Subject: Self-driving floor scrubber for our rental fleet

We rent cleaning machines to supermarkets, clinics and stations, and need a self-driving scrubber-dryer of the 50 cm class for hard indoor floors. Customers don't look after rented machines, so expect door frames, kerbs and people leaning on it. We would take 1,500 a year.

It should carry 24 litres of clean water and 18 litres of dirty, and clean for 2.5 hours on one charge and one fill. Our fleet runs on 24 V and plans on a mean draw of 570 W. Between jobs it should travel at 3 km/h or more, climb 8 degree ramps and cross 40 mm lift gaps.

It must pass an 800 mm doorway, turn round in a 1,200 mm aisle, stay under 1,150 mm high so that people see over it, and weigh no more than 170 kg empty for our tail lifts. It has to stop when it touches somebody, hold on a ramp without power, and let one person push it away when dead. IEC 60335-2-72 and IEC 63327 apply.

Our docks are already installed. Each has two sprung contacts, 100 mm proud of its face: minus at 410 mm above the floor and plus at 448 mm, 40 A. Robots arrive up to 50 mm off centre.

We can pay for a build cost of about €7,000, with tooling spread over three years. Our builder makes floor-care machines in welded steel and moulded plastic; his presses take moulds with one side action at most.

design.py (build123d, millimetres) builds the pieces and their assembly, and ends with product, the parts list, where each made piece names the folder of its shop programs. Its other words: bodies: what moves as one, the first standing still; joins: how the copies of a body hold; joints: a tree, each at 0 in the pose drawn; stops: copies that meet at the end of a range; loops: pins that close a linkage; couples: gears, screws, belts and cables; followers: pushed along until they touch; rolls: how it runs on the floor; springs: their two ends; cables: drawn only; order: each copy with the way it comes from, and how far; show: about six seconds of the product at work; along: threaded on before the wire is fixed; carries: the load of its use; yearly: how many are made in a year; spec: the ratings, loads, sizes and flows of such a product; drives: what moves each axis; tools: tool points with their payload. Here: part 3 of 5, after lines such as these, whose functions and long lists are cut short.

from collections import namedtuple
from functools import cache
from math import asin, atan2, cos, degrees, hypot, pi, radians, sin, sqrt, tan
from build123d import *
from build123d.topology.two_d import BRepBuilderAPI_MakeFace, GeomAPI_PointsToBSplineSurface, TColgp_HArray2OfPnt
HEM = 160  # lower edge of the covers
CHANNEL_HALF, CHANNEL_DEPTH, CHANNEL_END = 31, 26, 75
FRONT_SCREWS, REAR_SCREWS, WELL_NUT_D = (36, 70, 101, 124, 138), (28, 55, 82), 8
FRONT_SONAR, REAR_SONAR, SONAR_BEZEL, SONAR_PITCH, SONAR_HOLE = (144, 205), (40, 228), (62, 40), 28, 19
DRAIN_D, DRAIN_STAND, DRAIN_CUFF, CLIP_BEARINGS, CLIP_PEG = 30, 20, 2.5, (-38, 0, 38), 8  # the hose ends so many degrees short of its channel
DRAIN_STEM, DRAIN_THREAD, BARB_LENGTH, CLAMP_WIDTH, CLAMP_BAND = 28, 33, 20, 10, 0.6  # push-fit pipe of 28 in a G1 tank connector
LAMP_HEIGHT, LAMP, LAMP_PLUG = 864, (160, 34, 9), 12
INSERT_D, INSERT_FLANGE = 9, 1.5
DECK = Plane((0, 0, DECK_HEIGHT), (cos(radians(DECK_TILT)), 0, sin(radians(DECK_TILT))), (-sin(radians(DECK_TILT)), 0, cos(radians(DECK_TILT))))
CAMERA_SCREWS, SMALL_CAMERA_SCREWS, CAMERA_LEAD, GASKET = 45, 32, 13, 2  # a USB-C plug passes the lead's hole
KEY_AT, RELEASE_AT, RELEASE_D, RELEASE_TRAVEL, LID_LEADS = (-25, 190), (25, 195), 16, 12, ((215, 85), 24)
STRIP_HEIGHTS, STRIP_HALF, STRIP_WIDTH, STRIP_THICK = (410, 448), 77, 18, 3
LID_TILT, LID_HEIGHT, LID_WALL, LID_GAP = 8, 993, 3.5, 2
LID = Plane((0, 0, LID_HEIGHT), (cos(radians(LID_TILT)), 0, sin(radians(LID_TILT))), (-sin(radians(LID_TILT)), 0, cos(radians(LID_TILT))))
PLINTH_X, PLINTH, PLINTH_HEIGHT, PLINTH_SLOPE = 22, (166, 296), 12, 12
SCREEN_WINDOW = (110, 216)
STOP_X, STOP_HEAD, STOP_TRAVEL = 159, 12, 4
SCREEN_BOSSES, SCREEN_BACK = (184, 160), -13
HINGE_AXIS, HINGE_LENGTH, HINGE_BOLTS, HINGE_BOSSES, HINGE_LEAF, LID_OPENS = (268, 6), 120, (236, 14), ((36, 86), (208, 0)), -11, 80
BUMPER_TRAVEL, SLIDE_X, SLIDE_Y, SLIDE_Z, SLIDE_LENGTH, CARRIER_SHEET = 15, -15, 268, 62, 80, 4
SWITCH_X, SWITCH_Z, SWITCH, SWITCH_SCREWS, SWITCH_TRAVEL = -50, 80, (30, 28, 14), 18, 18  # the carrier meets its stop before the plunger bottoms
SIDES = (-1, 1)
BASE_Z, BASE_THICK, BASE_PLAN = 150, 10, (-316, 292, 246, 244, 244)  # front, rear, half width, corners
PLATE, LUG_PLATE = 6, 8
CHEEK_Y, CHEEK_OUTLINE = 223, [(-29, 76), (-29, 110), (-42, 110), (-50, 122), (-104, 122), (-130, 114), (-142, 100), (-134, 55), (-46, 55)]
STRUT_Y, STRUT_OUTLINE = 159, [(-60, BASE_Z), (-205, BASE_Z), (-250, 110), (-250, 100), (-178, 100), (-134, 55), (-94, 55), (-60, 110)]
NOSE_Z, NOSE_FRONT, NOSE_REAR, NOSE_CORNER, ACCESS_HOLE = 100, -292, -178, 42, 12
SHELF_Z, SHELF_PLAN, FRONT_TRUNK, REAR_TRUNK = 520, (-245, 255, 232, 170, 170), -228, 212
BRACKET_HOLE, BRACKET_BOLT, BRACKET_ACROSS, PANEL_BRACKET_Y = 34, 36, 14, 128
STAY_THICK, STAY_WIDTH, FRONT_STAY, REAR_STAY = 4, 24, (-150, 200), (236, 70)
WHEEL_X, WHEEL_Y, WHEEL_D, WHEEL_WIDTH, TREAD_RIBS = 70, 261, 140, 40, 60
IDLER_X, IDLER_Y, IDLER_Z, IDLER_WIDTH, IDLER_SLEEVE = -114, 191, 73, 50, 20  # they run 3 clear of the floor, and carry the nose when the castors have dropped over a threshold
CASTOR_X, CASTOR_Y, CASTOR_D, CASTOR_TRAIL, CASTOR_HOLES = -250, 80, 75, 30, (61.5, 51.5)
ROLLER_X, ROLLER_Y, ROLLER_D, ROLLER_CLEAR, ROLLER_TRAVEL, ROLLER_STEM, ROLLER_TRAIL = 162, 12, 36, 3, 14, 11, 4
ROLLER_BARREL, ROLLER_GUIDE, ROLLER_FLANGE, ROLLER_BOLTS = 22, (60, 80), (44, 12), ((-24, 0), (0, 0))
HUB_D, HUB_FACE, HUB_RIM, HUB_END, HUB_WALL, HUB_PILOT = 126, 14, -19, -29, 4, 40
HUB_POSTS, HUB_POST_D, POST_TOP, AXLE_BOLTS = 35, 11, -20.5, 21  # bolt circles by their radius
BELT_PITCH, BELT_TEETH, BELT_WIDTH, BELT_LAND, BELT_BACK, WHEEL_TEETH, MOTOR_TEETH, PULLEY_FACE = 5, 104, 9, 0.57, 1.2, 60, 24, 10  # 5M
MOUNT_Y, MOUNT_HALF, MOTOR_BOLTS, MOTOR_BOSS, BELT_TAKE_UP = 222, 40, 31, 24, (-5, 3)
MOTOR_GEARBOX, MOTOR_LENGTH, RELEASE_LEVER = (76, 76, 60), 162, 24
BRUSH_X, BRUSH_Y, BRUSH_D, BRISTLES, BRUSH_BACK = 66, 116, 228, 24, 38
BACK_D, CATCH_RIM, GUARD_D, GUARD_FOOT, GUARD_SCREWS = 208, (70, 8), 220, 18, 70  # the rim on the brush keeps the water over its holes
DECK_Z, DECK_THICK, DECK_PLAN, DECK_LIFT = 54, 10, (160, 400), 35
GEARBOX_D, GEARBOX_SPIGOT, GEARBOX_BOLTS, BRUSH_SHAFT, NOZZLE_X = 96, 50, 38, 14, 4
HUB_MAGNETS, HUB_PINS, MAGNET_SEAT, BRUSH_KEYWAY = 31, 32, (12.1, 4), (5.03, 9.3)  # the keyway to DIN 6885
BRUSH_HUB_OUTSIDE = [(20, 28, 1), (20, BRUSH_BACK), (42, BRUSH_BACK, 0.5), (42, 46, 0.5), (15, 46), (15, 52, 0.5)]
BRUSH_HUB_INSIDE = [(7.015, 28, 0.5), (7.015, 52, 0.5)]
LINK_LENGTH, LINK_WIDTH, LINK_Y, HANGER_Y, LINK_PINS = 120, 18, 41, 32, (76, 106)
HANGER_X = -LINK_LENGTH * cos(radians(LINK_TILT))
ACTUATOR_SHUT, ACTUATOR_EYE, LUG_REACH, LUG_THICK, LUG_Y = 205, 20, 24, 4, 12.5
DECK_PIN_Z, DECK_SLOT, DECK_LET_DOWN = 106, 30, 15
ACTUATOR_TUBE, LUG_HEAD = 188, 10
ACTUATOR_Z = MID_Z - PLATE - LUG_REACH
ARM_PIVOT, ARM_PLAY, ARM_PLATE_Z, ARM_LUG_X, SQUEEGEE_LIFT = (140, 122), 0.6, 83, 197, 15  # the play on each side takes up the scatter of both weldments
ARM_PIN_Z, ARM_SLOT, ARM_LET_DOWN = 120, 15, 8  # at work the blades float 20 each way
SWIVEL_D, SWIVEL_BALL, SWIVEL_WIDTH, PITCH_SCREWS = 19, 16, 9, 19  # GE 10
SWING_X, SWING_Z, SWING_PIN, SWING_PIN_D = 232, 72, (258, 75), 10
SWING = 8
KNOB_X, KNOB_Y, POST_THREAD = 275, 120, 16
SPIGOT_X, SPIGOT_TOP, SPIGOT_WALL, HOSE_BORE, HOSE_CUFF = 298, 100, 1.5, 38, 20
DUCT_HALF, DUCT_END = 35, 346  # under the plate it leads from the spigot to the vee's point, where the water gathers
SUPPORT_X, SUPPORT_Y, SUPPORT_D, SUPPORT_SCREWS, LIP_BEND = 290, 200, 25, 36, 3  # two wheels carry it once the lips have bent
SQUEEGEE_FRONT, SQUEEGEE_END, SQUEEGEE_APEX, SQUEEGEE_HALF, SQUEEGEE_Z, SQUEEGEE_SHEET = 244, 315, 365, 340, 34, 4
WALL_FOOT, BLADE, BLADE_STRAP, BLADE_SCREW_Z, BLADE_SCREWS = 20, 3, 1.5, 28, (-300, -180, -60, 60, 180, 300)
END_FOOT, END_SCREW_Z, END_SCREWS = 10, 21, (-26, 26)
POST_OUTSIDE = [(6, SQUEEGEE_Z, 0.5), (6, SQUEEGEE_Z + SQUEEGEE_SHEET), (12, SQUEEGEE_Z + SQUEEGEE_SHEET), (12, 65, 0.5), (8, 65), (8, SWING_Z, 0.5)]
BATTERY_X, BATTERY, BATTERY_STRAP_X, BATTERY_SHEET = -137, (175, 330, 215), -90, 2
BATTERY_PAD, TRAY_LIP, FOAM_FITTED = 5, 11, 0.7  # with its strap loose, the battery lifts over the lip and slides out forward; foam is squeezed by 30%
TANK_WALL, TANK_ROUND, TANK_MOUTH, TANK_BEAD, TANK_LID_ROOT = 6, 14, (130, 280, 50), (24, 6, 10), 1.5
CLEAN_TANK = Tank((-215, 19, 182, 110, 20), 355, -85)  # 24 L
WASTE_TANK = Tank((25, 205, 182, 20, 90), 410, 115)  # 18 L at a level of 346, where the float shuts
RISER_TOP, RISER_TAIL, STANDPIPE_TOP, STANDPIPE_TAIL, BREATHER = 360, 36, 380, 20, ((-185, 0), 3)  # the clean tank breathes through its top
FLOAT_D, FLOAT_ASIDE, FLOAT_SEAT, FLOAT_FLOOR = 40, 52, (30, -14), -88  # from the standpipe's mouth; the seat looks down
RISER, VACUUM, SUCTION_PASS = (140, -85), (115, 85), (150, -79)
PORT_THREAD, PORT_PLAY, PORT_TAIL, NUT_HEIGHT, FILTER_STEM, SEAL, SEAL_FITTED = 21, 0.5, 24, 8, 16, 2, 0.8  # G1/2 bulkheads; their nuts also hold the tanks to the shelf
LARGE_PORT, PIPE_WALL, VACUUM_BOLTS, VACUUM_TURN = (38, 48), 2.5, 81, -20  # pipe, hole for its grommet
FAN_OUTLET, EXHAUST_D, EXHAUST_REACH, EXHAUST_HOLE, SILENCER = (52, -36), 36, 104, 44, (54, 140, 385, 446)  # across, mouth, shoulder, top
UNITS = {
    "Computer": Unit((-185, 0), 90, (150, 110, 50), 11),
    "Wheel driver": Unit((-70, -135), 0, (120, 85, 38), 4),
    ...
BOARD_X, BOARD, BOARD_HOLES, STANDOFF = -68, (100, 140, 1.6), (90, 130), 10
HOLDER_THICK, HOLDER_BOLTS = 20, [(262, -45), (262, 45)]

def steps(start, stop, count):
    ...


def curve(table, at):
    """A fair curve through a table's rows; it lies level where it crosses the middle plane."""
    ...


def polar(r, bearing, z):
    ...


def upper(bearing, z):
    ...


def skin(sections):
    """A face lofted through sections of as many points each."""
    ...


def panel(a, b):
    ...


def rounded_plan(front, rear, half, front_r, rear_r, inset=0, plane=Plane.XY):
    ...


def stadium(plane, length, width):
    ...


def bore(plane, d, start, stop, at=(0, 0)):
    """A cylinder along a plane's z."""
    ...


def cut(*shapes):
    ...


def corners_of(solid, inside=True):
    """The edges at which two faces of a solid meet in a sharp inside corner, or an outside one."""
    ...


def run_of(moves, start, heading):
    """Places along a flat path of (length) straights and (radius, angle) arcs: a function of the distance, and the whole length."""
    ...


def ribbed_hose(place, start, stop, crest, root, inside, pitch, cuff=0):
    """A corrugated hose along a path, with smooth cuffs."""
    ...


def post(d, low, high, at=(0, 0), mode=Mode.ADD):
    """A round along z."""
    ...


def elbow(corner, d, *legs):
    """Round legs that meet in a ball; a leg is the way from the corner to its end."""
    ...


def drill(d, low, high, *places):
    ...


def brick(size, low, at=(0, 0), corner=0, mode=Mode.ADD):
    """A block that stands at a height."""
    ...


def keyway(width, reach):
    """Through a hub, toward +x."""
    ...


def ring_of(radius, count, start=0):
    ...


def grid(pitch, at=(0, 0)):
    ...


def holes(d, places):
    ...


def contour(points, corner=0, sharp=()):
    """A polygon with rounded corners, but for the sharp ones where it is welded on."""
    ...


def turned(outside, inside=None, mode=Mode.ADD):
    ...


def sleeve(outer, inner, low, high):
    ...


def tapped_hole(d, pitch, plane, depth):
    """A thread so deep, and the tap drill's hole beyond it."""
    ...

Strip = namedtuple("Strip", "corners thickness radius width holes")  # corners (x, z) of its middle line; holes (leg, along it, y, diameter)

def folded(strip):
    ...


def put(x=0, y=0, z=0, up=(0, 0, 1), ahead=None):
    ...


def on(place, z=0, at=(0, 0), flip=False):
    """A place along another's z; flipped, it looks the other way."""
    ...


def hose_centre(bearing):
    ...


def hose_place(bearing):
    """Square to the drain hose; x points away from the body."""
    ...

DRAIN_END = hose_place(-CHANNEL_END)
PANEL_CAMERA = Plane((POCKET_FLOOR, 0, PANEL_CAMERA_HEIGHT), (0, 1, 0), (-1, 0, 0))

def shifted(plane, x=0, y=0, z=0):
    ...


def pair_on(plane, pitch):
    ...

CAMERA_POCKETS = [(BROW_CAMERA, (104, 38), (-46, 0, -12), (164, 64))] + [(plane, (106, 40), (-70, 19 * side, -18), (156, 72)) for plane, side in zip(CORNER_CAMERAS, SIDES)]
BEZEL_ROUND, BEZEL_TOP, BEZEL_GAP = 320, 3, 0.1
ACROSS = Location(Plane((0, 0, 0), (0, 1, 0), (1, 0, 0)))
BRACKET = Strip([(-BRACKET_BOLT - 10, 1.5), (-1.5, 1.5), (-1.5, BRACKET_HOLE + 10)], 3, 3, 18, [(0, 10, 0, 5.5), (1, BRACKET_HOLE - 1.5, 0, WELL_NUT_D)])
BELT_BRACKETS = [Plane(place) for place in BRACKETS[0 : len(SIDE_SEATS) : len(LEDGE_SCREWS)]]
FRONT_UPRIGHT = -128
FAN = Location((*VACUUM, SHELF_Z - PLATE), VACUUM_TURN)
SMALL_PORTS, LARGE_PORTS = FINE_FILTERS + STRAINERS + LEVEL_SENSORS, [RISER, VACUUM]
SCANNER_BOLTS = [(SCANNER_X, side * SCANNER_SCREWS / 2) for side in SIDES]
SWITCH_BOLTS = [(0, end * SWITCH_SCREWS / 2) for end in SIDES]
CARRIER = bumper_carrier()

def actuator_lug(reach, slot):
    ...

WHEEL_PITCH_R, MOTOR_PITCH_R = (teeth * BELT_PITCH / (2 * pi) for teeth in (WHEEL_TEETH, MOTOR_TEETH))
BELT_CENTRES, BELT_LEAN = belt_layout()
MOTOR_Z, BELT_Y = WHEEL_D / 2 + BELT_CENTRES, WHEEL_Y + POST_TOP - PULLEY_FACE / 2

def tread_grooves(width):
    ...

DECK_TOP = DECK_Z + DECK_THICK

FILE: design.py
def make_brush_hub():
    with BuildPart() as hub:
        turned(BRUSH_HUB_OUTSIDE, BRUSH_HUB_INSIDE)
        keyway(*BRUSH_KEYWAY)
        drill(MAGNET_SEAT[0], BRUSH_BACK, BRUSH_BACK + MAGNET_SEAT[1], *ring_of(HUB_MAGNETS, 3))
        drill(6, BRUSH_BACK, BRUSH_BACK + 8, *ring_of(HUB_PINS, 3, 60))
    return hub.part


# ---- Squeegee

ARM_TOP, SQUEEGEE_TOP, END_X = ARM_PLATE_Z + LUG_PLATE, SQUEEGEE_Z + SQUEEGEE_SHEET, (SQUEEGEE_FRONT + SQUEEGEE_END) / 2
SWING_PINS = [(SWING_PIN[0], side * SWING_PIN[1]) for side in SIDES]
PITCH_BOLTS = [(SWING_X + end * PITCH_SCREWS, 0) for end in SIDES]
SWING_TOP, SWIVEL_Z, WING_HALF = SWING_Z + LUG_PLATE, ARM_PLATE_Z + SWIVEL_WIDTH / 2, SWING_PIN[1] + 14
LEAN = round(degrees(asin((ARM_PLATE_Z - SWING_TOP) / WING_HALF)), 2)
SUPPORTS = [(SUPPORT_X, side * SUPPORT_Y) for side in SIDES]
SUPPORT_BOLTS = [(x + end * SUPPORT_SCREWS / 2, y) for x, y in SUPPORTS for end in SIDES]
VEE = atan2(SQUEEGEE_APEX - SQUEEGEE_END, SQUEEGEE_HALF)


def vee_strip(out, thickness, radius, low, high, d, short=0):
    """A strip along the squeegee's rear edge, so far out from it; its z is the robot's x, its y the height."""
    apex, half = SQUEEGEE_APEX + (out + thickness / 2) / cos(VEE), SQUEEGEE_HALF - 0.3 - short
    along = lambda y: (half + y if y < 0 else y) / cos(VEE) + (out + thickness / 2) * tan(VEE) * (-1 if y < 0 else 1)
    screws = [(int(y > 0), along(y), BLADE_SCREW_Z - (low + high) / 2, d) for y in BLADE_SCREWS]
    return Strip([(-half, apex - half * tan(VEE)), (0, apex), (half, apex - half * tan(VEE))], thickness, radius, high - low, screws)


REAR_WALL = vee_strip(-SQUEEGEE_SHEET, SQUEEGEE_SHEET, SQUEEGEE_SHEET, WALL_FOOT, SQUEEGEE_Z, 4, SQUEEGEE_SHEET)
REAR_BLADE = vee_strip(0, BLADE, 10, 0, SQUEEGEE_TOP, 4.5)
REAR_STRAP = vee_strip(BLADE, BLADE_STRAP, 3, WALL_FOOT, SQUEEGEE_TOP, 4.5)
DUCT_START, DUCT_FLOOR = SQUEEGEE_FRONT + SQUEEGEE_SHEET, WALL_FOOT + BLADE_STRAP / 2
DUCT = Strip([(-DUCT_HALF, SQUEEGEE_Z), (-DUCT_HALF, DUCT_FLOOR), (DUCT_HALF, DUCT_FLOOR), (DUCT_HALF, SQUEEGEE_Z)], BLADE_STRAP, BLADE_STRAP, DUCT_END - DUCT_START, [])


def make_arm_side():
    with BuildPart() as side:
        with BuildSketch():
            x, z = ARM_PIVOT
            root = [(176, ARM_TOP), (250, ARM_TOP)]
            add(contour([*root, (250, ARM_TOP + 10), (188, ARM_TOP + 17), (x + 8, z + 12), (x - 11, z + 12), (x - 11, z - 9)], 7, root))
            holes(12, [ARM_PIVOT])
        extrude(amount=LUG_PLATE)
    return side.part


def make_arm_lug():
    return actuator_lug(ARM_PIN_Z - ARM_TOP, ARM_SLOT)


def make_arm_plate():
    """The rear edges of its wings stop the swing, and their tips the lean."""
    (x, y), half = SWING_PIN, LINK_Y + LUG_PLATE / 2 + 4
    stop = round(SWING_X + (x - SWING_X) * cos(radians(SWING)) - y * sin(radians(SWING)) - SWING_PIN_D / 2, 2)
    left = [(183, -half), (216, -WING_HALF), (stop, -WING_HALF), (stop, -half - 10), (260, -half)]
    with BuildPart() as plate:
        with BuildSketch():
            add(contour(left + [(x, -y) for x, y in left[::-1]], 4))
            holes(SWIVEL_D, [(SWING_X, 0)])
            holes(6, PITCH_BOLTS)
        extrude(amount=LUG_PLATE)
    return plate.part


def make_swing_plate():
    left = [(SWING_X - PITCH_SCREWS - 8, -24), (KNOB_X - 16, -KNOB_Y - 16), (KNOB_X + 18, -KNOB_Y - 16), (KNOB_X - 4, -30)]
    with BuildPart() as plate:
        with BuildSketch():
            add(contour(left + [(x, -y) for x, y in left[::-1]], 10))
            holes(8, [(SWING_X, 0)])
            holes(SWING_PIN_D, SWING_PINS)
            holes(8.5, [(KNOB_X, side * KNOB_Y) for side in SIDES])
        extrude(amount=LUG_PLATE)
    return plate.part


def make_squeegee_plate():
    left = [(SQUEEGEE_FRONT, -SQUEEGEE_HALF), (SQUEEGEE_END, -SQUEEGEE_HALF)]
    with BuildPart() as plate:
        with BuildSketch():
            add(contour([*left, (SQUEEGEE_APEX, 0), *((x, -y) for x, y in left[::-1])]))
            holes(HOSE_BORE + 0.2, [(SPIGOT_X, 0)])
            holes(12.3, [(KNOB_X, side * KNOB_Y) for side in SIDES])
            holes(4, SUPPORT_BOLTS)
        extrude(amount=SQUEEGEE_SHEET)
    return plate.part


def front_strip(low, high, thickness, d, short=0, notches=0):
    with BuildPart() as strip:
        with BuildSketch():
            with Locations((0, (low + high) / 2)):
                Rectangle(2 * (SQUEEGEE_HALF - short), high - low)
            holes(d, [(y, BLADE_SCREW_Z) for y in BLADE_SCREWS])
            if notches:
                with GridLocations(2 * SQUEEGEE_HALF / notches, 0, notches, 1):
                    Rectangle(8, 14, mode=Mode.SUBTRACT)  # the water comes in here
        extrude(amount=thickness)
    return strip.part


def make_front_wall():
    return front_strip(WALL_FOOT, SQUEEGEE_Z, SQUEEGEE_SHEET, 4, SQUEEGEE_SHEET)


def make_front_blade():
    return front_strip(0, SQUEEGEE_TOP, BLADE, 4.5, notches=8)


def make_front_strap():
    return front_strip(WALL_FOOT, SQUEEGEE_TOP, BLADE_STRAP, 4.5)


def make_rear_wall():
    return folded(REAR_WALL)


def make_rear_blade():
    return folded(REAR_BLADE)


def make_rear_strap():
    return folded(REAR_STRAP)


def end_piece(length, low, corner, thickness, d, slots=0):
    with BuildPart() as end:
        with BuildSketch():
            top = [(length / 2, SQUEEGEE_Z), (-length / 2, SQUEEGEE_Z)]
            add(contour([(-length / 2, low), (length / 2, low), *top], corner, top))
            holes(d, [(x, END_SCREW_Z) for x in END_SCREWS])
            if slots:
                with Locations((0, END_SCREW_Z)), GridLocations(4.5, 0, slots, 1):
                    SlotOverall(12, 2, rotation=90, mode=Mode.SUBTRACT)
        extrude(amount=thickness)
    return end.part


def make_end_wall():
    return end_piece(SQUEEGEE_END - SQUEEGEE_FRONT, END_FOOT + 4, 0, SQUEEGEE_SHEET, 3)


def make_end_seal():
    return end_piece(84, 0, 10, BLADE, 3.4)


def make_end_cap():
    return end_piece(70, END_FOOT, 4, BLADE_STRAP, 3.4, 7)


def make_suction_spigot():
    return sleeve(HOSE_BORE, HOSE_BORE - 2 * SPIGOT_WALL, SQUEEGEE_Z, SPIGOT_TOP)


def make_suction_duct():
    return folded(DUCT)


def make_squeegee_post():
    with BuildPart() as stud:
        turned(POST_OUTSIDE)
        cut(*tapped_hole(8, 1.25, Plane.XY.offset(SWING_Z), POST_THREAD))
    return stud.part

# ---- Tanks, standing on the shelf

DRAIN_PORT = Plane((DRAIN_END.origin.X, WASTE_TANK.plan[2], DRAIN_END.origin.Z), (1, 0, 0), (0, 1, 0))


def tank_form(tank, depth):
    (width, sink, ramp), middle = TANK_BEAD, tank.height / 2
    half = width / 2 + depth * tan(atan2(sink, ramp) / 2)
    levels = [(depth, 0), (middle - half - ramp, 0), (middle - half, sink), (middle + half, sink), (middle + half + ramp, 0), (tank.height - depth, 0)]
    with BuildPart() as form:
        loft([rounded_plan(*tank.plan, depth + inset, Plane.XY.offset(z)) for z, inset in levels], ruled=True)
        fillet(form.edges().group_by(Axis.Z)[0] + form.edges().group_by(Axis.Z)[-1], TANK_ROUND - depth)
    return form.part


def tank_holes(tank):
    """Diameter and place of each hole in its floor."""
    ports = [(PORT_THREAD + PORT_PLAY, at) for at in SMALL_PORTS] + [(LARGE_PORT[1], at) for at in LARGE_PORTS]
    return [(d, at) for d, at in ports if tank.plan[0] < at[0] < tank.plan[1]]


def tank_shell(tank):
    with BuildPart() as shell:
        add(tank_form(tank, 0))
        cut(tank_form(tank, TANK_WALL))
        brick((*TANK_MOUTH[:2], 20), tank.height - 10, (tank.mouth, 0), TANK_MOUTH[2], Mode.SUBTRACT)
        for d, at in tank_holes(tank):
            drill(d, -1, TANK_WALL + 2, at)
    return shell.part


def make_clean_tank():
    with BuildPart() as tank:
        add(tank_shell(CLEAN_TANK))
        drill(BREATHER[1], CLEAN_TANK.height - TANK_WALL - 1, CLEAN_TANK.height, BREATHER[0])
    return tank.part


def make_recovery_tank():
    with BuildPart() as tank:
        add(tank_shell(WASTE_TANK))
        cut(bore(DRAIN_PORT, DRAIN_THREAD + PORT_PLAY, -TANK_WALL - 3, 1).moved(Location((0, 0, -SHELF_Z))))
    return tank.part


def make_tank_lid():
    length, width, corner = TANK_MOUTH
    plan = lambda more: (-length / 2 - more, length / 2 + more, width / 2 + more, corner + more, corner + more)
    with BuildPart() as lid:
        extrude(rounded_plan(*plan(10)), amount=3)
        with BuildSketch():
            add(rounded_plan(*plan(-0.5)))
            add(rounded_plan(*plan(-3.5)), mode=Mode.SUBTRACT)
        extrude(amount=-10, taper=2)  # the skirt that centres it
        with BuildSketch(Plane.XY.offset(3)):
            SlotOverall(120, 4, rotation=90)
        extrude(amount=12, taper=2)  # finger grip
        fillet(corners_of(lid.solid()), TANK_LID_ROOT)
    return lid.part


def make_tank_gasket():
    length, width, corner = TANK_MOUTH
    with BuildPart() as gasket:
        brick((length + 20, width + 20, 3), 0, corner=corner + 10)
        brick((length + 2, width + 2, 3), 0, corner=corner + 1, mode=Mode.SUBTRACT)  # clear of the skirt's root
    return gasket.part


def make_vacuum_gasket():
    """It grips the standpipe and seals it to the fan's inlet."""
    return sleeve(104, LARGE_PORT[0] - 4.4, 0, 10)


# ---- Bought parts

SCREWS = {  # standard, thread, length; those that go into tapped metal, and the shoulder screws, have a locking patch (DIN 267-28)
    "Axle screw": ("ISO7380", 6, 12), "Wheel pulley screw": ("ISO4762", 5, 16), "Motor screw": ("ISO4762", 5, 16), "Motor pulley screw": ("ISO7380", 5, 12),
    "Idler bolt": ("ISO4017", 12, 90), "Castor screw": ("ISO7380", 8, 20), "Roller screw": ("ISO4762", 6, 20), "Scanner screw": ("ISO7380", 4, 12), "Switch screw": ("ISO4762", 4, 20),
    "Gearbox screw": ("ISO4762", 6, 20), "Brush hub screw": ("ISO7380", 5, 12), "Guard screw": ("ISO7380", 4, 10), "Blade screw": ("ISO7380", 4, 10), "End screw": ("ISO7380", 3, 8), "Support screw": ("ISO7380", 4, 6),
    "Battery screw": ("ISO4762", 6, 12), "Pillar screw": ("ISO4762", 8, 20), "Unit screw": ("ISO4762", 4, 8), "Board screw": ("ISO4762", 3, 6), "Board cover screw": ("ISO4762", 4, 8),
    "Holder screw": ("ISO4762", 5, 65), "Strip screw": ("ISO10642", 3, 10), "Vacuum screw": ("ISO4762", 5, 20), "Lug screw": ("ISO4762", 5, 10),
    "Bracket screw": ("ISO4762", 5, 10), "Stay screw": ("ISO4762", 6, 10), "Body screw": ("ISO4762", 6, 14), "Handle screw": ("ISO4762", 10, 35),
    "Camera screw": ("ISO7380", 3, 12), "Panel camera screw": ("ISO7380", 3, 10), "Small camera screw": ("ISO7380", 3, 8), "Hinge screw": ("ISO7380", 5, 12),
    "Lid screw": ("TAPPING", 3.5, 10), "Side screw": ("ISO7380", 4, 20), "Cover screw": ("ISO7380", 4, 20), "Bumper screw": ("ISO7380", 5, 16), "Fairing screw": ("TAPPING", 4.2, 13),
}  # fmt: skip
HEADS = {  # diameter, height, key
    "ISO4762": {3: (5.5, 3, 2.5), 4: (7, 4, 3), 5: (8.5, 5, 4), 6: (10, 6, 5), 8: (13, 8, 6), 10: (16, 10, 8)},
    "ISO7380": {3: (5.7, 1.65, 2), 4: (7.6, 2.2, 2.5), 5: (9.5, 2.75, 3), 6: (10.5, 3.3, 4), 8: (14, 4.4, 5)},
    "ISO10642": {3: (6.72, 1.86, 2)},
    "TAPPING": {3.5: (6.6, 2.9, 2), 4.2: (8, 3.5, 2.5)},
    "ISO4017": {12: (18, 7.5, 0)},
}


def hexagon(across, low, high, mode=Mode.ADD):
    with BuildSketch(Plane.XY.offset(low)) as flats:
        RegularPolygon(across / 2, 6, major_radius=False)
    extrude(flats.sketch, amount=high - low, mode=mode)


def screw(name):
    standard, d, length = SCREWS[name]
    head, height, key = HEADS[standard][d]
    tip, r = (d / 2, -length, min(0.12 * d, 0.6)), head / 2
    with BuildPart() as part:
        if standard == "ISO4017":
            turned([tip, (d / 2, 0)])
            hexagon(head, 0, height)
        elif standard == "ISO10642":
            turned([tip, (d / 2, -height), (r, 0)])
            hexagon(key, -1.2, 0, Mode.SUBTRACT)
        else:
            crown = [(r, height, 0.05 * head)] if standard == "ISO4762" else [(r, 0.2 * height), (0.8 * r, 0.65 * height), (0.45 * r, height)]
            turned([*([(0.35, -length), (d / 2, 0.8 * d - length)] if standard == "TAPPING" else [tip]), (d / 2, 0), (r, 0), *crown])
            hexagon(key, 0.4 * height, height, Mode.SUBTRACT)
    return part.part


def lock_nut(d, across):
    with BuildPart() as nut:
        hexagon(across, 0, 0.9 * d)
        turned([(0.47 * across, 0.9 * d), (0.4 * across, 1.2 * d)])
        drill(d, 0, 1.2 * d)
    return nut.part


def flat_nut(d, across, height):
    with BuildPart() as nut:
        hexagon(across, 0, height)
        drill(d, 0, height)
    return nut.part


def round_part(outside, inside=None):
    with BuildPart() as part:
        turned(outside, inside)
    return part.part


def shoulder_screw(d, length, thread, thread_length, head):
    """ISO 7379; the shoulder seats on z = 0."""
    with BuildPart() as part:
        turned([(thread / 2, -thread_length, 0.6), (thread / 2, 0), (d / 2, 0), (d / 2, length), (head / 2, length), (head / 2, length + 0.7 * d, 0.5)])
        hexagon(d / 2, length + 0.3 * d, length + 0.7 * d, Mode.SUBTRACT)
    return part.part


def grooved_pin(d, length):
    """ISO 8740; the ridges beside its three grooves bite into the hole."""
    with BuildPart() as pin:
        turned([(d / 2, 0, 0.6), (d / 2, length, 0.6)])
        with Locations((0, 0, length / 2)), PolarLocations(d / 2 - 0.3, 3, 60):
            Cylinder(0.4, length - 3)
    return pin.part


def flanged_bush(length):
    return round_part([(6, 1 - length, 0.4), (6, 0), (9, 0), (9, 1)], [(5.03, 1 - length), (5.03, 1)])


def make_circlip():
    with BuildPart() as clip:
        add(sleeve(23.6, 19, 0, 1.2))
        brick((10, 2.5, 2), 0, (10, 0), mode=Mode.SUBTRACT)
    return clip.part


def belt_place(along, out=0):
    """So far along the belt's pitch line from where it leaves the wheel, and so far outside it. The wheel's axis is the origin, and the motor's lies on x."""
    run, wrap = BELT_CENTRES * cos(BELT_LEAN), pi - 2 * BELT_LEAN
    place, _ = run_of([run, (MOTOR_PITCH_R, -degrees(wrap)), run, (WHEEL_PITCH_R, degrees(wrap) - 360)], (WHEEL_PITCH_R * sin(BELT_LEAN), WHEEL_PITCH_R * cos(BELT_LEAN)), -degrees(BELT_LEAN))
    here = place(along)
    return here.origin + Vector(0, 0, 1).cross(here.z_dir) * out


def belt_teeth(centre, pitch_r):
    """The angle at which one of the belt's teeth lies in the pulley about this centre."""
    teeth = (belt_place((k + 0.5) * BELT_PITCH) - Vector(centre, 0) for k in range(BELT_TEETH))
    tooth = min(teeth, key=lambda p: abs(p.length - pitch_r))
    return degrees(atan2(tooth.Y, tooth.X))


def make_drive_belt():
    with BuildPart() as belt:
        with BuildSketch():
            for out, mode in ((BELT_BACK, Mode.ADD), (-BELT_LAND, Mode.SUBTRACT)):
                (a, b), (c, d) = ([(x + (r + out) * sin(BELT_LEAN), side * (r + out) * cos(BELT_LEAN)) for side in SIDES] for x, r in ((0, WHEEL_PITCH_R), (BELT_CENTRES, MOTOR_PITCH_R)))
                with BuildLine():
                    Line(b, d)
                    ThreePointArc(d, (BELT_CENTRES + MOTOR_PITCH_R + out, 0), c)
                    Line(c, a)
                    ThreePointArc(a, (-WHEEL_PITCH_R - out, 0), b)
                make_face(mode=mode)
            with Locations(*(belt_place((k + 0.5) * BELT_PITCH, -BELT_LAND - 0.5) for k in range(BELT_TEETH))):
                Circle(1.45)
        extrude(amount=BELT_WIDTH / 2, both=True)
    return belt.part


def toothed_rim(centre, pitch_r, teeth):
    with BuildSketch() as rim:
        Circle(pitch_r - BELT_LAND)
        holes(3.1, ring_of(pitch_r - BELT_LAND - 0.55, teeth, belt_teeth(centre, pitch_r)))
    extrude(rim.sketch, amount=PULLEY_FACE / 2, both=True)


def make_wheel_pulley():
    half = PULLEY_FACE / 2
    with BuildPart() as pulley:
        toothed_rim(0, WHEEL_PITCH_R, WHEEL_TEETH)
        drill(2 * HUB_POSTS + 12, -half, half - HUB_WALL)
        drill(HUB_PILOT + 0.04, -half, half)
        drill(5.5, -half, half, *ring_of(HUB_POSTS, 4))
    return pulley.part


def make_motor_pulley():
    half = PULLEY_FACE / 2
    with BuildPart() as pulley:
        toothed_rim(BELT_CENTRES, MOTOR_PITCH_R, MOTOR_TEETH)
        post(42, -half - 1, -half)
        post(42, half, half + 1)
        drill(BRUSH_SHAFT + 0.03, -half - 1, half + 1)
        keyway(*BRUSH_KEYWAY)
    return pulley.part


def make_wheel_motor():
    """Gearbox, motor, brake and encoder, one above the other along x; the mounting face is z = 0."""
    size, _, depth = MOTOR_GEARBOX
    along = Plane.YZ.shift_origin((0, 0, -depth / 2))
    with BuildPart() as motor:
        brick(MOTOR_GEARBOX, -depth, corner=8)
        post(MOTOR_BOSS, 0, 4)
        with BuildSketch(along.offset(size / 2)):
            RectangleRounded(depth, depth, 8)
        extrude(amount=84)
        add([bore(along, 58, size / 2 + 84, MOTOR_LENGTH - 12), bore(along, 46, MOTOR_LENGTH - 12, MOTOR_LENGTH)])
        for x in (MOTOR_LENGTH - 34, MOTOR_LENGTH - 15):  # the brake's release lever, and the stop for its cable
            brick((4, 12, RELEASE_LEVER + 9), -3, (x, 0))
        add([bore(Plane.YZ, 2, MOTOR_LENGTH - 34, MOTOR_LENGTH - 15, (0, RELEASE_LEVER)), bore(Plane.YZ, 8, MOTOR_LENGTH - 15, MOTOR_LENGTH, (0, RELEASE_LEVER))])
        drill(20.4, -40, 4)
        drill(5, -12, 0, *ring_of(MOTOR_BOLTS, 4))
    return motor.part


def make_motor_shaft():
    shoulder, end = (BELT_Y - MOUNT_Y + z for z in (-PULLEY_FACE / 2 - 1, PULLEY_FACE / 2 + 0.5))
    with BuildPart() as shaft:
        turned([(10, -39.8), (10, shoulder), (BRUSH_SHAFT / 2, shoulder), (BRUSH_SHAFT / 2, end, 0.5)])
        brick((5, 5, PULLEY_FACE), shoulder + 0.5, (6.5, 0))  # its key
        drill(5, end - 14, end)
    return shaft.part


def make_release_guide():
    with BuildPart() as guide:
        turned([(RELEASE_D / 2, -50, 1), (RELEASE_D / 2, 0), (11, 0), (11, 3, 1)])
        drill(6.2, -8, 3)
        drill(10, -10 - RELEASE_TRAVEL, -8)
    return guide.part


def make_release_knob():
    collar = -10 - RELEASE_TRAVEL
    return round_part([(4.9, collar), (4.9, collar + 2), (3, collar + 2), (3, 3), (6, 3), (6, 11), (13, 13), (13, 19, 2)])


ROLLER_Z = ROLLER_CLEAR + ROLLER_D / 2


def make_roller_housing():
    """Its tapped flange lies under the base plate, chamfered to clear the hangers' welds; the spring is inside."""
    (length, thick), (foot, collar) = ROLLER_FLANGE, ROLLER_GUIDE
    with BuildPart() as housing:
        brick((length, ROLLER_BARREL, thick), BASE_Z - thick, ((ROLLER_BARREL - length) / 2, 0))
        chamfer(housing.edges().filter_by(Axis.X).group_by(Axis.Z)[-1], 2)
        brick((ROLLER_BARREL, ROLLER_BARREL, BASE_Z - thick - foot), foot, corner=6)
        drill(6, BASE_Z - thick, BASE_Z, *ROLLER_BOLTS)
        brick((ROLLER_STEM + 0.2, ROLLER_STEM + 0.2, collar - foot), foot, mode=Mode.SUBTRACT)
        drill(18, collar, collar + 3 + ROLLER_TRAVEL)
    return housing.part


def make_roller_fork():
    bridge, collar = ROLLER_CLEAR + ROLLER_D + 2, ROLLER_GUIDE[1]
    with BuildPart() as fork:
        brick((ROLLER_STEM, ROLLER_STEM, collar - bridge), bridge)
        post(17.8, collar, collar + 3)
        brick((ROLLER_STEM, 20, 4), bridge)
        leg = contour([(-ROLLER_STEM / 2, bridge), (ROLLER_TRAIL - 6, ROLLER_Z - 6), (ROLLER_TRAIL + 7, ROLLER_Z - 6), (ROLLER_STEM / 2, bridge)])
        for side in SIDES:
            extrude(Plane.XZ.offset(side * 8.75) * leg, amount=1.25, both=True)
        add(bore(Plane.XZ, 6, -10, 10, (ROLLER_TRAIL, ROLLER_Z)))
    return fork.part


def small_wheel(d, half, axle):
    return round_part([(d / 2, -half, 1.5), (d / 2, half, 1.5)], [(axle / 2 + 0.1, -half), (axle / 2 + 0.1, half)])


SUPPORT_AXLE = LIP_BEND + SUPPORT_D / 2 - SQUEEGEE_Z


def make_support_fork():
    with BuildPart() as fork:
        brick((SUPPORT_SCREWS + 12, 20, 1.5), -1.5, corner=3)
        leg = contour([(-10, -1), (10, -1), (5, SUPPORT_AXLE - 5), (-5, SUPPORT_AXLE - 5)], 3, [(-10, -1), (10, -1)])
        for side in SIDES:
            extrude(Plane.XZ.offset(side * 7.5) * leg, amount=0.75, both=True)
        add(bore(Plane.XZ, 5, -9, 9, (0, SUPPORT_AXLE)))
        drill(4.4, -2, 0, *((end * SUPPORT_SCREWS / 2, 0) for end in SIDES))
    return fork.part


def make_swivel_ring():
    """The outer ring, with its oversize for pressing in; the ball's centre is the origin."""
    r, top = SWIVEL_D / 2 + 0.02, ARM_TOP - SWIVEL_Z
    with BuildPart() as ring:
        turned([(r, -3.5, 0.4), (r, top), (12, top), (12, top + 1)], [(5, -3.5), (5, 3), (9, 3), (9, top + 1)])
        Sphere(SWIVEL_BALL / 2 + 0.03, mode=Mode.SUBTRACT)
    return ring.part


def make_swivel_ball():
    with BuildPart() as ball:
        Sphere(SWIVEL_BALL / 2)
        Box(SWIVEL_D, SWIVEL_D, SWIVEL_WIDTH, mode=Mode.INTERSECT)
        drill(10.06, -SWIVEL_WIDTH, SWIVEL_WIDTH)
    return ball.part


def make_pitch_screw():
    """Its ball end is z = 0."""
    with BuildPart() as part:
        turned([(3, 1.5, 0.6), (3, 20, 0.5)])
        with Locations((0, 0, 2)):
            Sphere(2)
        hexagon(3, 16, 20, Mode.SUBTRACT)
    return part.part


IDLER_GAP = CHEEK_Y - STRUT_Y - PLATE


def make_idler_wheel():
    r, half, hub = WHEEL_D / 2, IDLER_WIDTH / 2, IDLER_GAP / 2 - 0.3
    side = [(18, hub), (18, 16), (r - 18, 16), (r - 16, half), (r, half, 4)]
    with BuildPart() as wheel:
        turned([(p[0], -p[1], *p[2:]) for p in side] + side[::-1], [(IDLER_SLEEVE / 2 + 0.05, -hub), (IDLER_SLEEVE / 2 + 0.05, hub)])
        tread_grooves(IDLER_WIDTH)
    return wheel.part


CASTOR_AXLE = CASTOR_D / 2 - NOSE_Z


def make_castor_plate():
    with BuildPart() as plate:
        brick((77, 67, 2.5), -2.5, corner=6)
        turned([(7.4, -16.5), (7.4, -14.1), (5, -14.1), (5, -6.9), (23, -6.9), (18, -2.5)])
        drill(8.2, -3, 0, *grid(CASTOR_HOLES))
    return plate.part


def make_castor_fork():
    with BuildPart() as fork:
        turned([(25, -14), (25, -11.5), (23, -7)], [(5.1, -14), (5.1, -7)])
        leg = contour([(-16, -12), (16, -12), (CASTOR_TRAIL + 14, CASTOR_AXLE - 10), (CASTOR_TRAIL - 8, CASTOR_AXLE - 10)], 8, [(-16, -12), (16, -12)])
        for side in SIDES:
            extrude(Plane.XZ.offset(side * 17.25) * leg, amount=1.25, both=True)
        add(bore(Plane.XZ, 8, -23, 23, (CASTOR_TRAIL, CASTOR_AXLE)))
    return fork.part


def make_castor_wheel():
    side = [(9, 15.8), (9, 6), (26, 6), (28, 12.5), (CASTOR_D / 2, 12.5, 3)]
    return round_part([(p[0], -p[1], *p[2:]) for p in side] + side[::-1], [(4.1, -15.8), (4.1, 15.8)])


def make_scanner():
    with BuildPart() as scanner:
        brick((60, 60, 16), 0, corner=6)
        turned([(27, 16), (24, 36), (26, 36), (26, 42, 2)])
        drill(4, 0, 8, *((0, y) for _, y in SCANNER_BOLTS))
    return scanner.part


PLUNGER = Plane.YZ.shift_origin((0, 0, SWITCH[2] / 2))


def make_bumper_switch():
    front = -SWITCH[0] / 2
    with BuildPart() as switch:
        brick(SWITCH, 0, corner=2)
        cut(bore(PLUNGER, 8.2, front, front + 5), bore(PLUNGER, 11.2, front + 5, front + 7 + SWITCH_TRAVEL))
        drill(4.4, 0, SWITCH[2], *SWITCH_BOLTS)
    return switch.part


def make_switch_plunger():
    collar = 5 - SWITCH[0] / 2
    with BuildPart() as plunger:
        add([bore(PLUNGER, 8, CARRIER.corners[0][0] + CARRIER_SHEET / 2 - SWITCH_X, collar), bore(PLUNGER, 11, collar, collar + 2)])
    return plunger.part


def make_brush_motor():
    """Gearbox and motor; the mounting face is z = 0."""
    r = GEARBOX_D / 2
    with BuildPart() as motor:
        turned([(GEARBOX_SPIGOT / 2, -8, 0.5), (GEARBOX_SPIGOT / 2, 0), (r, 0, 1), (r, 62, 6), (40, 62), (40, 170), (42, 170), (42, 188, 4)])
        drill(20.4, -8, 40)
        drill(6, 0, 14, *ring_of(GEARBOX_BOLTS, 4, 45))
    return motor.part


def make_brush_shaft():
    end, shoulder = BRUSH_HUB_OUTSIDE[0][1] + 0.5 - DECK_TOP, BRUSH_HUB_OUTSIDE[-1][1] - DECK_TOP
    with BuildPart() as shaft:
        turned([(BRUSH_SHAFT / 2, end, 0.5), (BRUSH_SHAFT / 2, shoulder), (10, shoulder), (10, 39.8)])
        brick((5, 5, 18), end + 2, (6.5, 0))  # its key
        drill(5, end, end + 14)
    return shaft.part


def make_brush():
    r, back, (rim, height) = BRUSH_D / 2, BACK_D / 2, CATCH_RIM
    with BuildPart() as brush:
        turned([(r, 0), (back - 4, BRISTLES), (back, BRISTLES), (back, BRUSH_BACK, 3)], [(46, 0), (50, BRISTLES), (20.2, BRISTLES), (20.2, BRUSH_BACK, 0.5)])
        turned([(rim + 5, BRUSH_BACK), (rim + 5, BRUSH_BACK + height, 1)], [(rim + 0.5, BRUSH_BACK), (rim - 4, BRUSH_BACK + height)])
        drill(6.4, BRISTLES + 3, BRUSH_BACK, *ring_of(HUB_PINS, 3, 60))
        drill(84, BRUSH_BACK - 2, BRUSH_BACK)
        drill(16, 0, BRUSH_BACK, *ring_of(BRUSH_X - NOZZLE_X, 8))  # the water falls through to the bristles
        with Locations((0, 0, BRISTLES / 2 - 1)), PolarLocations(r - 10, 36):
            Box(40, 3, BRISTLES - 2, mode=Mode.SUBTRACT)
    return brush.part


def make_catch_plate():
    with BuildPart() as plate:
        add(sleeve(84, 40.4, BRUSH_BACK - 2, BRUSH_BACK))
        drill(6.4, BRUSH_BACK - 2, BRUSH_BACK, *ring_of(HUB_PINS, 3, 60))
    return plate.part


def make_nozzle():
    with BuildPart() as nozzle:
        turned([(4, -9, 0.6), (4, 0), (2.5, 0), (2.5, 12), (3, 12), (2.3, 18)])
        hexagon(12, 0, 5)
        drill(3, -9, 18)
    return nozzle.part


def make_actuator_housing():
    """The rear pin is the origin; the rod points to +z."""
    with BuildPart() as housing:
        extrude(stadium(Plane((-19, 0, 14)), 82, 44), amount=30)
        brick((ACTUATOR_EYE, ACTUATOR_EYE, 14), 0)
        add(bore(Plane.XZ, ACTUATOR_EYE, -ACTUATOR_EYE / 2, ACTUATOR_EYE / 2))
        turned([(16.5, 44), (16.5, 174), (18, 174), (18, ACTUATOR_TUBE)])
        post(34, 44, 102, (-38, 0))
        for z in (60, 120):  # its end switches
            brick((8, 12, 20), z, (19, 0))
        drill(ACTUATOR_EYE + 0.3, 42, 190)
        cut(bore(Plane.XZ, 6.2, -20, 20))
    return housing.part


def make_actuator_rod():
    with BuildPart() as rod:
        turned([(ACTUATOR_EYE / 2, 44 - ACTUATOR_SHUT), (ACTUATOR_EYE / 2, 10, 2)])
        cut(bore(Plane.XZ, 6.2, -20, 20))
    return rod.part


def make_star_knob():
    with BuildPart() as knob:
        turned([(4, -20, 0.7), (4, 0), (7, 0), (7, 13), (20, 13, 1), (20, 26, 4)])
        drill(12, 12, 27, *ring_of(22.4, 7))
    return knob.part


def make_battery():
    with BuildPart() as battery:
        brick(BATTERY, 0, corner=6)
        chamfer(battery.edges().group_by(Axis.Z)[0] + battery.edges().group_by(Axis.Z)[-1], 2)
        for y in (-45, 45):
            brick((24, 30, 24), 150, (BATTERY[0] / 2 + 8, y), 3)  # power and data sockets
    return battery.part


def socket_at(name, k):
    """The mouth of one of a unit's plugs, which stand in a row on its top."""
    unit = UNITS[name]
    return (k - (unit.sockets - 1) / 2) * unit.size[0] / unit.sockets, 0


def cased_unit(name):
    length, width, height = UNITS[name].size
    with BuildPart() as unit:
        brick((length + 20, width, 2), 0, corner=4)
        if "pump" in name:
            brick((0.4 * length, width, height - 2), 2, (-0.3 * length, 0), 5)
            add(bore(Plane.YZ, height - 4, -0.3 * length, length / 2, (0, height / 2 - 0.5)))
        else:
            brick((length, width, height - 2), 2, corner=3)
        if width > 80:
            with Locations((0, 0, height)), Locations(*((0, side * y) for side in SIDES for y in range(14, width // 2 - 3, 7))):
                Box(length + 2, 4, 20, mode=Mode.SUBTRACT)  # cooling fins
        for k in range(UNITS[name].sockets):
            post(12, height - 6, height + 6, socket_at(name, k))
        drill(4.5, 0, 2, *((end * (length / 2 + 5), 0) for end in SIDES))
    return unit.part


def make_standoff():
    with BuildPart() as standoff:
        hexagon(5.5, 0, STANDOFF)
        post(3, -6, 0)
        drill(3, STANDOFF - 6, STANDOFF)
    return standoff.part


def make_control_board():
    with BuildPart() as board:
        brick(BOARD, 0)
        drill(3.2, 0, BOARD[2], *grid(BOARD_HOLES))
    return board.part


def grommet(port, wall):
    """Seals a pipe in a wall; its flange stands on z = 0. Pipe and hole squeeze it by 15%."""
    pipe, hole = port
    bite = 0.044 * (hole - pipe)
    inner, outer = pipe / 2 - bite, hole / 2 + bite
    return round_part([(hole / 2 + 1, -wall - 3, 0.8), (hole / 2 + 1, -wall), (outer, -wall), (outer, 0), (hole / 2 + 5, 0), (hole / 2 + 5, 3)], [(inner, -wall - 3), (inner, 3)])


def cable_grommet(hole):
    """Snaps into a deck; its flange stands on z = 0."""
    r = hole / 2
    return round_part([(r + 1.5, -PLATE - 2, 1), (r + 1.5, -PLATE), (r, -PLATE), (r, 0), (r + 2.5, 0), (r + 2.5, 2, 1)], [(r - 2.5, -PLATE - 2, 0.5), (r - 2.5, 2, 0.5)])


# A bulkhead's z = 0 is the tank's underside; its flange presses a rubber washer onto the floor.
PORT_FLANGE, SOCKET = TANK_WALL + SEAL * SEAL_FITTED, (12, 30)
BULKHEAD = [(9.5, -PORT_TAIL, 1), (9.5, -18), (PORT_THREAD / 2, -18), (PORT_THREAD / 2, PORT_FLANGE), (18, PORT_FLANGE), (18, SOCKET[0], 1)]


def make_tank_socket():
    """A valve in it shuts when the cartridge is pulled out."""
    with BuildPart() as socket:
        turned([*BULKHEAD, (14, SOCKET[0]), (14, SOCKET[1], 1)])
        drill(FILTER_STEM, *SOCKET)
    return socket.part


def cartridge(body, height):
    (low, high), stem, r = SOCKET, FILTER_STEM / 2, body / 2
    return round_part([(stem, low, 1), (stem, high), (r, high), (r, high + 14), (r - 2, high + 14), (r - 2, high + height - 14), (r, high + height - 14), (r, high + height, 2)])


def make_level_sensor():
    return round_part([*BULKHEAD, (5, SOCKET[0]), (5, 40), (14, 40, 4), (14, 68, 4), (5, 68), (5, 340, 1)])


def tank_pipe(low, high):
    r = LARGE_PORT[0] / 2
    return round_part([(r, low, 1), (r, high)], [(r - PIPE_WALL, low), (r - PIPE_WALL, high)])


def make_filter_bag():
    """A mesh cage that sits on the riser's top end."""
    r = LARGE_PORT[0] / 2
    with BuildPart() as head:
        turned([(r + 3, -18), (32, -4), (32, 34, 4)])
        drill(2 * r, -18, 0)
        drill(2 * (r - PIPE_WALL), 0, 10)
        drill(58, 4, 29)
        with Locations((0, 0, 17)), PolarLocations(30, 10):
            Box(10, 9, 20, mode=Mode.SUBTRACT)
    return head.part


FLOAT_RISE = round(FLOAT_SEAT[1] - sqrt(FLOAT_D**2 - FLOAT_SEAT[0] ** 2) / 2 - FLOAT_FLOOR - FLOAT_D / 2, 2)


def make_float_cage():
    """A hood on the standpipe, whose only way in is a seat that looks down into the ball's cage."""
    (seat_d, seat_z), at, width = FLOAT_SEAT, (FLOAT_ASIDE, 0), FLOAT_D + 8
    with BuildPart() as cage:
        extrude(stadium(Plane((FLOAT_ASIDE / 2, 0, seat_z)), FLOAT_ASIDE + width, width), amount=22 - seat_z)
        extrude(stadium(Plane((FLOAT_ASIDE / 2, 0, 2)), FLOAT_ASIDE + width - 4, width - 4), amount=18, mode=Mode.SUBTRACT)
        post(width - 3, FLOAT_FLOOR - 2, seat_z, at)
        drill(LARGE_PORT[0], seat_z, 0)
        drill(LARGE_PORT[0] - 2 * PIPE_WALL, 0, 2)
        drill(seat_d, seat_z, 2, at)
        drill(FLOAT_D + 0.6, FLOAT_FLOOR, seat_z, at)
        with Locations((*at, (FLOAT_FLOOR + seat_z) / 2)), PolarLocations(FLOAT_D / 2, 6):
            Box(10, 14, seat_z - FLOAT_FLOOR - 6, mode=Mode.SUBTRACT)
    return cage.part


def make_float_ball():
    with BuildPart() as ball:
        Sphere(FLOAT_D / 2)
    return ball.part


def make_drain_connector():
    """Through the tank's wall, which is z = 0; inside, it dips to 6 over the floor, so that the hose siphons the tank empty."""
    r, corner = DRAIN_THREAD / 2, Vector(0, 0, -28)
    legs = [(0, 0, 18), (0, DRAIN_PORT.origin.Z - SHELF_Z - TANK_WALL - 6, 0)]
    with BuildPart() as connector:
        turned([(22, -12, 1), (22, -PORT_FLANGE), (r, -PORT_FLANGE), (r, 14), (r - 0.5, 14), (r - 0.5, 24, 1)])
        add(elbow(corner, DRAIN_STEM, *legs))
        cut(*elbow(corner, DRAIN_STEM - 4, (0, 0, 30), legs[1]))
        drill(DRAIN_STEM, -2, 24)
    return connector.part


def make_body_insert():
    """Its flange stands on z = 0."""
    with BuildPart() as insert:
        turned([(INSERT_D / 2, -13, 0.8), (INSERT_D / 2, 0), (6.5, 0), (6.5, INSERT_FLANGE)])
        drill(6, -11.5, INSERT_FLANGE)
    return insert.part


def make_vacuum_motor():
    """The inlet looks up; z = 0 is the shelf's underside."""
    with BuildPart() as motor:
        turned([(38, -130, 6), (45, -112), (45, -59), (72.5, -59, 6), (72.5, -7, 6)])
        add(bore(Plane.YZ, EXHAUST_D, 0, 85, FAN_OUTLET))
        for at in ring_of(VACUUM_BOLTS - 7, 3, 90):
            post(22, -14.5, -10.5, at)
        for at in ring_of(VACUUM_BOLTS, 3, 90):
            post(12, -14.5, 0, at)
        drill(5.5, -15, 0, *ring_of(VACUUM_BOLTS, 3, 90))
        drill(40, -48, 0)
        drill(130, -50, -22)
        cut(bore(Plane.YZ, 26, 0, 86, FAN_OUTLET))
    return motor.part


def make_exhaust_elbow():
    """From the fan's outlet down onto the silencer, in the fan's frame."""
    corner = Vector(EXHAUST_REACH, *FAN_OUTLET)
    legs = [(68 - EXHAUST_REACH, 0, 0), (0, 0, SILENCER[3] - BARB_LENGTH - FAN.position.Z - corner.Z)]
    with BuildPart() as hose:
        add(elbow(corner, EXHAUST_D + 6, *legs))
        cut(*elbow(corner, EXHAUST_D - 0.6, *legs))
    return hose.part


def make_silencer():
    """It stands in the base plate and blows out under the robot."""
    (d, mouth, shoulder, top), r, foot = SILENCER, EXHAUST_D / 2, HEM + 3
    return round_part([(r, mouth, 1), (r, foot), (d / 2, foot, 3), (d / 2, shoulder, 6), (r, shoulder), (r, top, 1)], [(r - 2, mouth), (r - 2, top)])


def make_well_nut():
    """The flange's top is z = 0."""
    return round_part([(WELL_NUT_D / 2 + 0.2, -15, 0.6), (WELL_NUT_D / 2 + 0.2, -4), (6, -4), (6, 0)], [(2, -15), (2, 0)])


def camera(size, pitch):
    with BuildPart() as module:
        extrude(stadium(Plane.XY, *size[:2]), amount=size[2])
        chamfer(module.edges().group_by(Axis.Z)[-1], 1.5)
        drill(size[1] * 0.45, size[2] - 1.5, size[2], *((share * size[0], 0) for share in (-0.33, -0.08, 0.14, 0.33)))
        drill(3, 0, 7, *((side * pitch / 2, 0) for side in SIDES))
    return module.part


def make_sonar():
    return round_part([(6, -16, 0.8), (6, -6), (SONAR_HOLE / 2 - 0.05, -6, 0.8), (SONAR_HOLE / 2 - 0.05, BEZEL_TOP), (11, BEZEL_TOP), (11, BEZEL_TOP + 2), (9, BEZEL_TOP + 4.2), (5, BEZEL_TOP + 5.5), (1, BEZEL_TOP + 6)])


def make_tail_lamp():
    length, height, thick = LAMP
    rear = lambda out: skin([[upper(a, z) + polar(out, a, 0) for a in steps(-20, 20, 8)] for z in steps(LAMP_HEIGHT - 25, LAMP_HEIGHT + 25, 4)])
    front = Plane.YZ.offset(270).shift_origin((270, 0, LAMP_HEIGHT))
    with BuildPart() as lamp:
        add(panel(rear(0.1), rear(thick)) & Solid.extrude(stadium(front, length, height), (50, 0, 0)))
        for lens in pair_on(front, length / 2 - 5):
            cut(panel(rear(thick - 2), rear(thick + 2)) & Solid.extrude(stadium(lens, length / 2 - 9, height - 14), (50, 0, 0)))
    return lamp.part


SCREEN_LEDGE = PLINTH_HEIGHT - LID_WALL - FOAM_FITTED * GASKET


def make_screen():
    with BuildPart() as screen:
        brick((SCREEN_BOSSES[0] + 14, SCREEN_BOSSES[1] + 16, 3), SCREEN_BACK - 3, corner=6)
        brick((SCREEN_WINDOW[0] + 16, SCREEN_WINDOW[1] + 14, SCREEN_LEDGE - SCREEN_BACK), SCREEN_BACK, corner=4)
        brick((SCREEN_WINDOW[0] - 0.6, SCREEN_WINDOW[1] - 0.6, PLINTH_HEIGHT - 0.5 - SCREEN_LEDGE), SCREEN_LEDGE, corner=4)
        drill(4, SCREEN_BACK - 3, SCREEN_BACK, *grid(SCREEN_BOSSES))
    return screen.part


def make_key_switch():
    with BuildPart() as switch:
        turned([(11, -40, 1), (11, 0), (15, 0), (15, 9, 1.5)])
        brick((8, 2.5, 10), 9)
        brick((22, 4, 20), 19, corner=1.5)  # the key
    return switch.part


def make_stop_body():
    with BuildPart() as body:
        turned([(11, -42, 1), (11, 1), (22, 1), (21, 3), (17, STOP_HEAD - STOP_TRAVEL)])
        drill(16.2, -2, 12)
        drill(5, 3, STOP_HEAD, *ring_of(21, 12))  # the collar's flutes
    return body.part


def make_hinge_base():
    """The axis is y; z is square to the deck."""
    u, w = HINGE_AXIS
    with BuildPart() as base:
        brick((u - 224, 50, 5), -w, ((224 - u) / 2, 0))
        add([bore(Plane.XZ, 2 * w, -25, 25), bore(Plane.XZ, 6, -HINGE_LENGTH / 2, HINGE_LENGTH / 2)])
        brick((11, 50, w), -w, (5.5, 0))
        brick((4.5, HINGE_LENGTH, w), -w, (8.75, 0))  # the stop
        drill(5, -w, 0, *((HINGE_BOLTS[0] - u, side * HINGE_BOLTS[1]) for side in SIDES))
    return base.part


HINGE = shifted(DECK, HINGE_AXIS[0], 0, HINGE_AXIS[1])


def make_hinge_leaf():
    top = Plane(HINGE.location.inverse() * LID.location).offset(HINGE_LEAF)
    reach, w = LID.to_local_coords(HINGE.origin).X - 3.5, HINGE_AXIS[1]
    heel = Plane.XY.rotated((0, -LID_OPENS, 0))
    with BuildPart() as leaf:
        for side in SIDES:
            y = side * (HINGE_LENGTH / 4 + 12.6)
            add(bore(Plane.XZ, 2 * w - 0.6, -y - 17.4, -y + 17.4))
            add(top.location * Solid.make_box(reach - 182, 34.8, 3, Plane((182, y - 17.4, -3))))
            add(heel.location * Solid.make_box(7, 34.8, 3, Plane((4, y - 17.4, 0))))
        add(top.location * Solid.make_box(5, HINGE_LENGTH, 3, Plane((214, -HINGE_LENGTH / 2, -3))))
        cut(bore(Plane.XZ, 6.1, -70, 70), *(bore(top, 4, -4, 1, at) for at in grid(*HINGE_BOSSES)))
    return leaf.part

HOSE_END, HOSE_INSIDE, HOSE_BARB, CAP_BARB = CHANNEL_END - DRAIN_CUFF, 24, 24.8, 13
CUFF = hose_place(HOSE_END)


def make_drain_hose():
    stations = steps(-HOSE_END, HOSE_END, 138)
    lengths = [0]
    for a, b in zip(stations, stations[1:]):
        lengths.append(lengths[-1] + (hose_centre(b) - hose_centre(a)).length)
    table = tuple((length + 1, a) for length, a in zip(lengths, stations))
    with BuildPart() as hose:
        add(ribbed_hose(lambda s: hose_place(curve(table, s)), 1, lengths[-1] + 1, DRAIN_D, DRAIN_D - 3, HOSE_INSIDE, 7, BARB_LENGTH), clean=False)
    return hose.part


def make_hose_cap():
    r, collar = DRAIN_D / 2 + 1, 7
    with BuildPart() as cap:
        turned([(HOSE_BARB / 2, -CAP_BARB, 1), (HOSE_BARB / 2, 0), (r, 0), (r, collar)])
        with Locations((0, 0, collar)):
            Sphere(r, arc_size1=0, align=(Align.CENTER, Align.CENTER, Align.MIN))
    return cap.part


def make_drain_elbow():
    """From the hose's right end, through the side, into the tank's connector; its corner is the origin."""
    mouth = hose_place(-HOSE_END)
    start = mouth.origin - DRAIN_END.origin
    barb, legs = Plane(start, z_dir=mouth.z_dir), [start * 0.95, (0, DRAIN_PORT.origin.Y - DRAIN_END.origin.Y - 2, 0)]
    with BuildPart() as fitting:
        add([*elbow(Vector(), DRAIN_STEM, *legs), bore(barb, HOSE_BARB, -4, BARB_LENGTH)])
        cut(*elbow(Vector(), DRAIN_STEM - 6, *legs), bore(barb, HOSE_BARB - 4, -5, BARB_LENGTH))
    return fitting.part


def hose_clamp(hose):
    """A band that is drawn into the hose by pinching its ear."""
    with BuildPart() as clamp:
        for wall, mode in ((CLAMP_BAND, Mode.ADD), (0, Mode.SUBTRACT)):
            with BuildSketch() as outline:
                Circle(hose / 2 - 0.2 + wall)
                with Locations((hose / 2, 0)):
                    RectangleRounded(6 + 2 * wall, 5 + 2 * wall, 0.8 + wall)
            extrude(outline.sketch, amount=CLAMP_WIDTH, mode=mode)
    return clamp.part


def make_hose_clip():
    with BuildPart() as clip:
        add(sleeve(DRAIN_D + 3, DRAIN_D, -6, 6))
        brick((4.5, 8, CLIP_PEG + 10), -6, (2.6 - DRAIN_STAND, 0))
        add(bore(Plane.YZ, 5.12, -DRAIN_STAND - 6, 1 - DRAIN_STAND, (0, CLIP_PEG)))
    return clip.part


# ---- Where every copy stands; the left side comes first


def each(places, *offsets):
    return [place * offset for place in places for offset in offsets or [Location()]]


def at_height(z, points, flip=False):
    return [on(Location(), z, at, flip) for at in points]


def link_pins(x, lift):
    """Where the shoulder screws seat; z points outboard."""
    return [put(x, side * (HANGER_Y + LUG_PLATE / 2), z + lift, (0, side, 0)) for side in SIDES for z in LINK_PINS]


def upright_strip(low, high):
    return Location((0, 0, (low + high) / 2)) * ACROSS


STAND_OFF = 0.1  # of a screw's head on a curved cover
WHEELS = [put(WHEEL_X, side * WHEEL_Y, WHEEL_D / 2, (0, side, 0)) for side in SIDES]
CASTORS = [put(CASTOR_X, side * CASTOR_Y, NOSE_Z) for side in SIDES]
BELTS, MOTOR_PULLEYS, WHEEL_MOTORS = ([put(WHEEL_X, side * y, z, (0, side, 0), (0, 0, 1)) for side in SIDES] for y, z in ((BELT_Y, WHEEL_D / 2), (BELT_Y, MOTOR_Z), (MOUNT_Y, MOTOR_Z)))
IDLERS = [put(IDLER_X, side * IDLER_Y, IDLER_Z, (0, side, 0)) for side in SIDES]
ROLLERS = [put(ROLLER_X, side * ROLLER_Y) for side in SIDES]
SLIDES = [put(SLIDE_X, side * SLIDE_Y, SLIDE_Z, (-1, 0, 0)) for side in SIDES]
SWITCHES = [put(SWITCH_X, side * (CHEEK_Y + PLATE / 2), SWITCH_Z, (0, side, 0)) for side in SIDES]
STAY_LUGS = [put(FRONT_UPRIGHT + STAY_THICK / 2, side * FRONT_STAY[1], SHELF_Z + BRACKET_HOLE, (1, 0, 0)) for side in SIDES]
BELT_LUGS = [put(*plane.from_local_coords((-BRACKET_BOLT, 0, BRACKET.thickness)), tuple(plane.z_dir), (-plane.z_dir.Y, plane.z_dir.X, 0)) for plane in BELT_BRACKETS]
BRUSHES = [put(BRUSH_X, side * BRUSH_Y) for side in SIDES]
ARM_PINS = [put(ARM_PIVOT[0], side * (HANGER_Y - ARM_PLAY + LUG_PLATE / 2), ARM_PIVOT[1], (0, side, 0)) for side in SIDES]
PIVOTS = link_pins(HANGER_X, DECK_LIFT / 2) + link_pins(0, 0)
SWIVEL = put(SWING_X, 0, SWIVEL_Z)
EYES = [(BRUSH_X, ACTUATOR_Z), (ARM_LUG_X, ACTUATOR_Z), (BRUSH_X, DECK_PIN_Z), (ARM_LUG_X, ARM_PIN_Z)]
SQUEEGEE_ENDS = [put(END_X, side * SQUEEGEE_HALF, 0, (0, side, 0), (-side, 0, 0)) for side in SIDES]
SQUEEGEE_FACE = put(SQUEEGEE_FRONT, up=(-1, 0, 0), ahead=(0, -1, 0))
KNOBS = [(KNOB_X, side * KNOB_Y) for side in SIDES]
TANK_TOPS = [put(tank.mouth, 0, SHELF_Z + tank.height) for tank in (CLEAN_TANK, WASTE_TANK)]
FLOAT_CAGE = Location((*VACUUM, SHELF_Z + STANDPIPE_TOP), -90)
HOLDERS = [put(z=z - HOLDER_THICK / 2) for z in STRIP_HEIGHTS]
STRIPS = [put(z=z) * ACROSS for z in STRIP_HEIGHTS]
CAMERAS = [pocket[0] for pocket in CAMERA_POCKETS] + [PANEL_CAMERA]
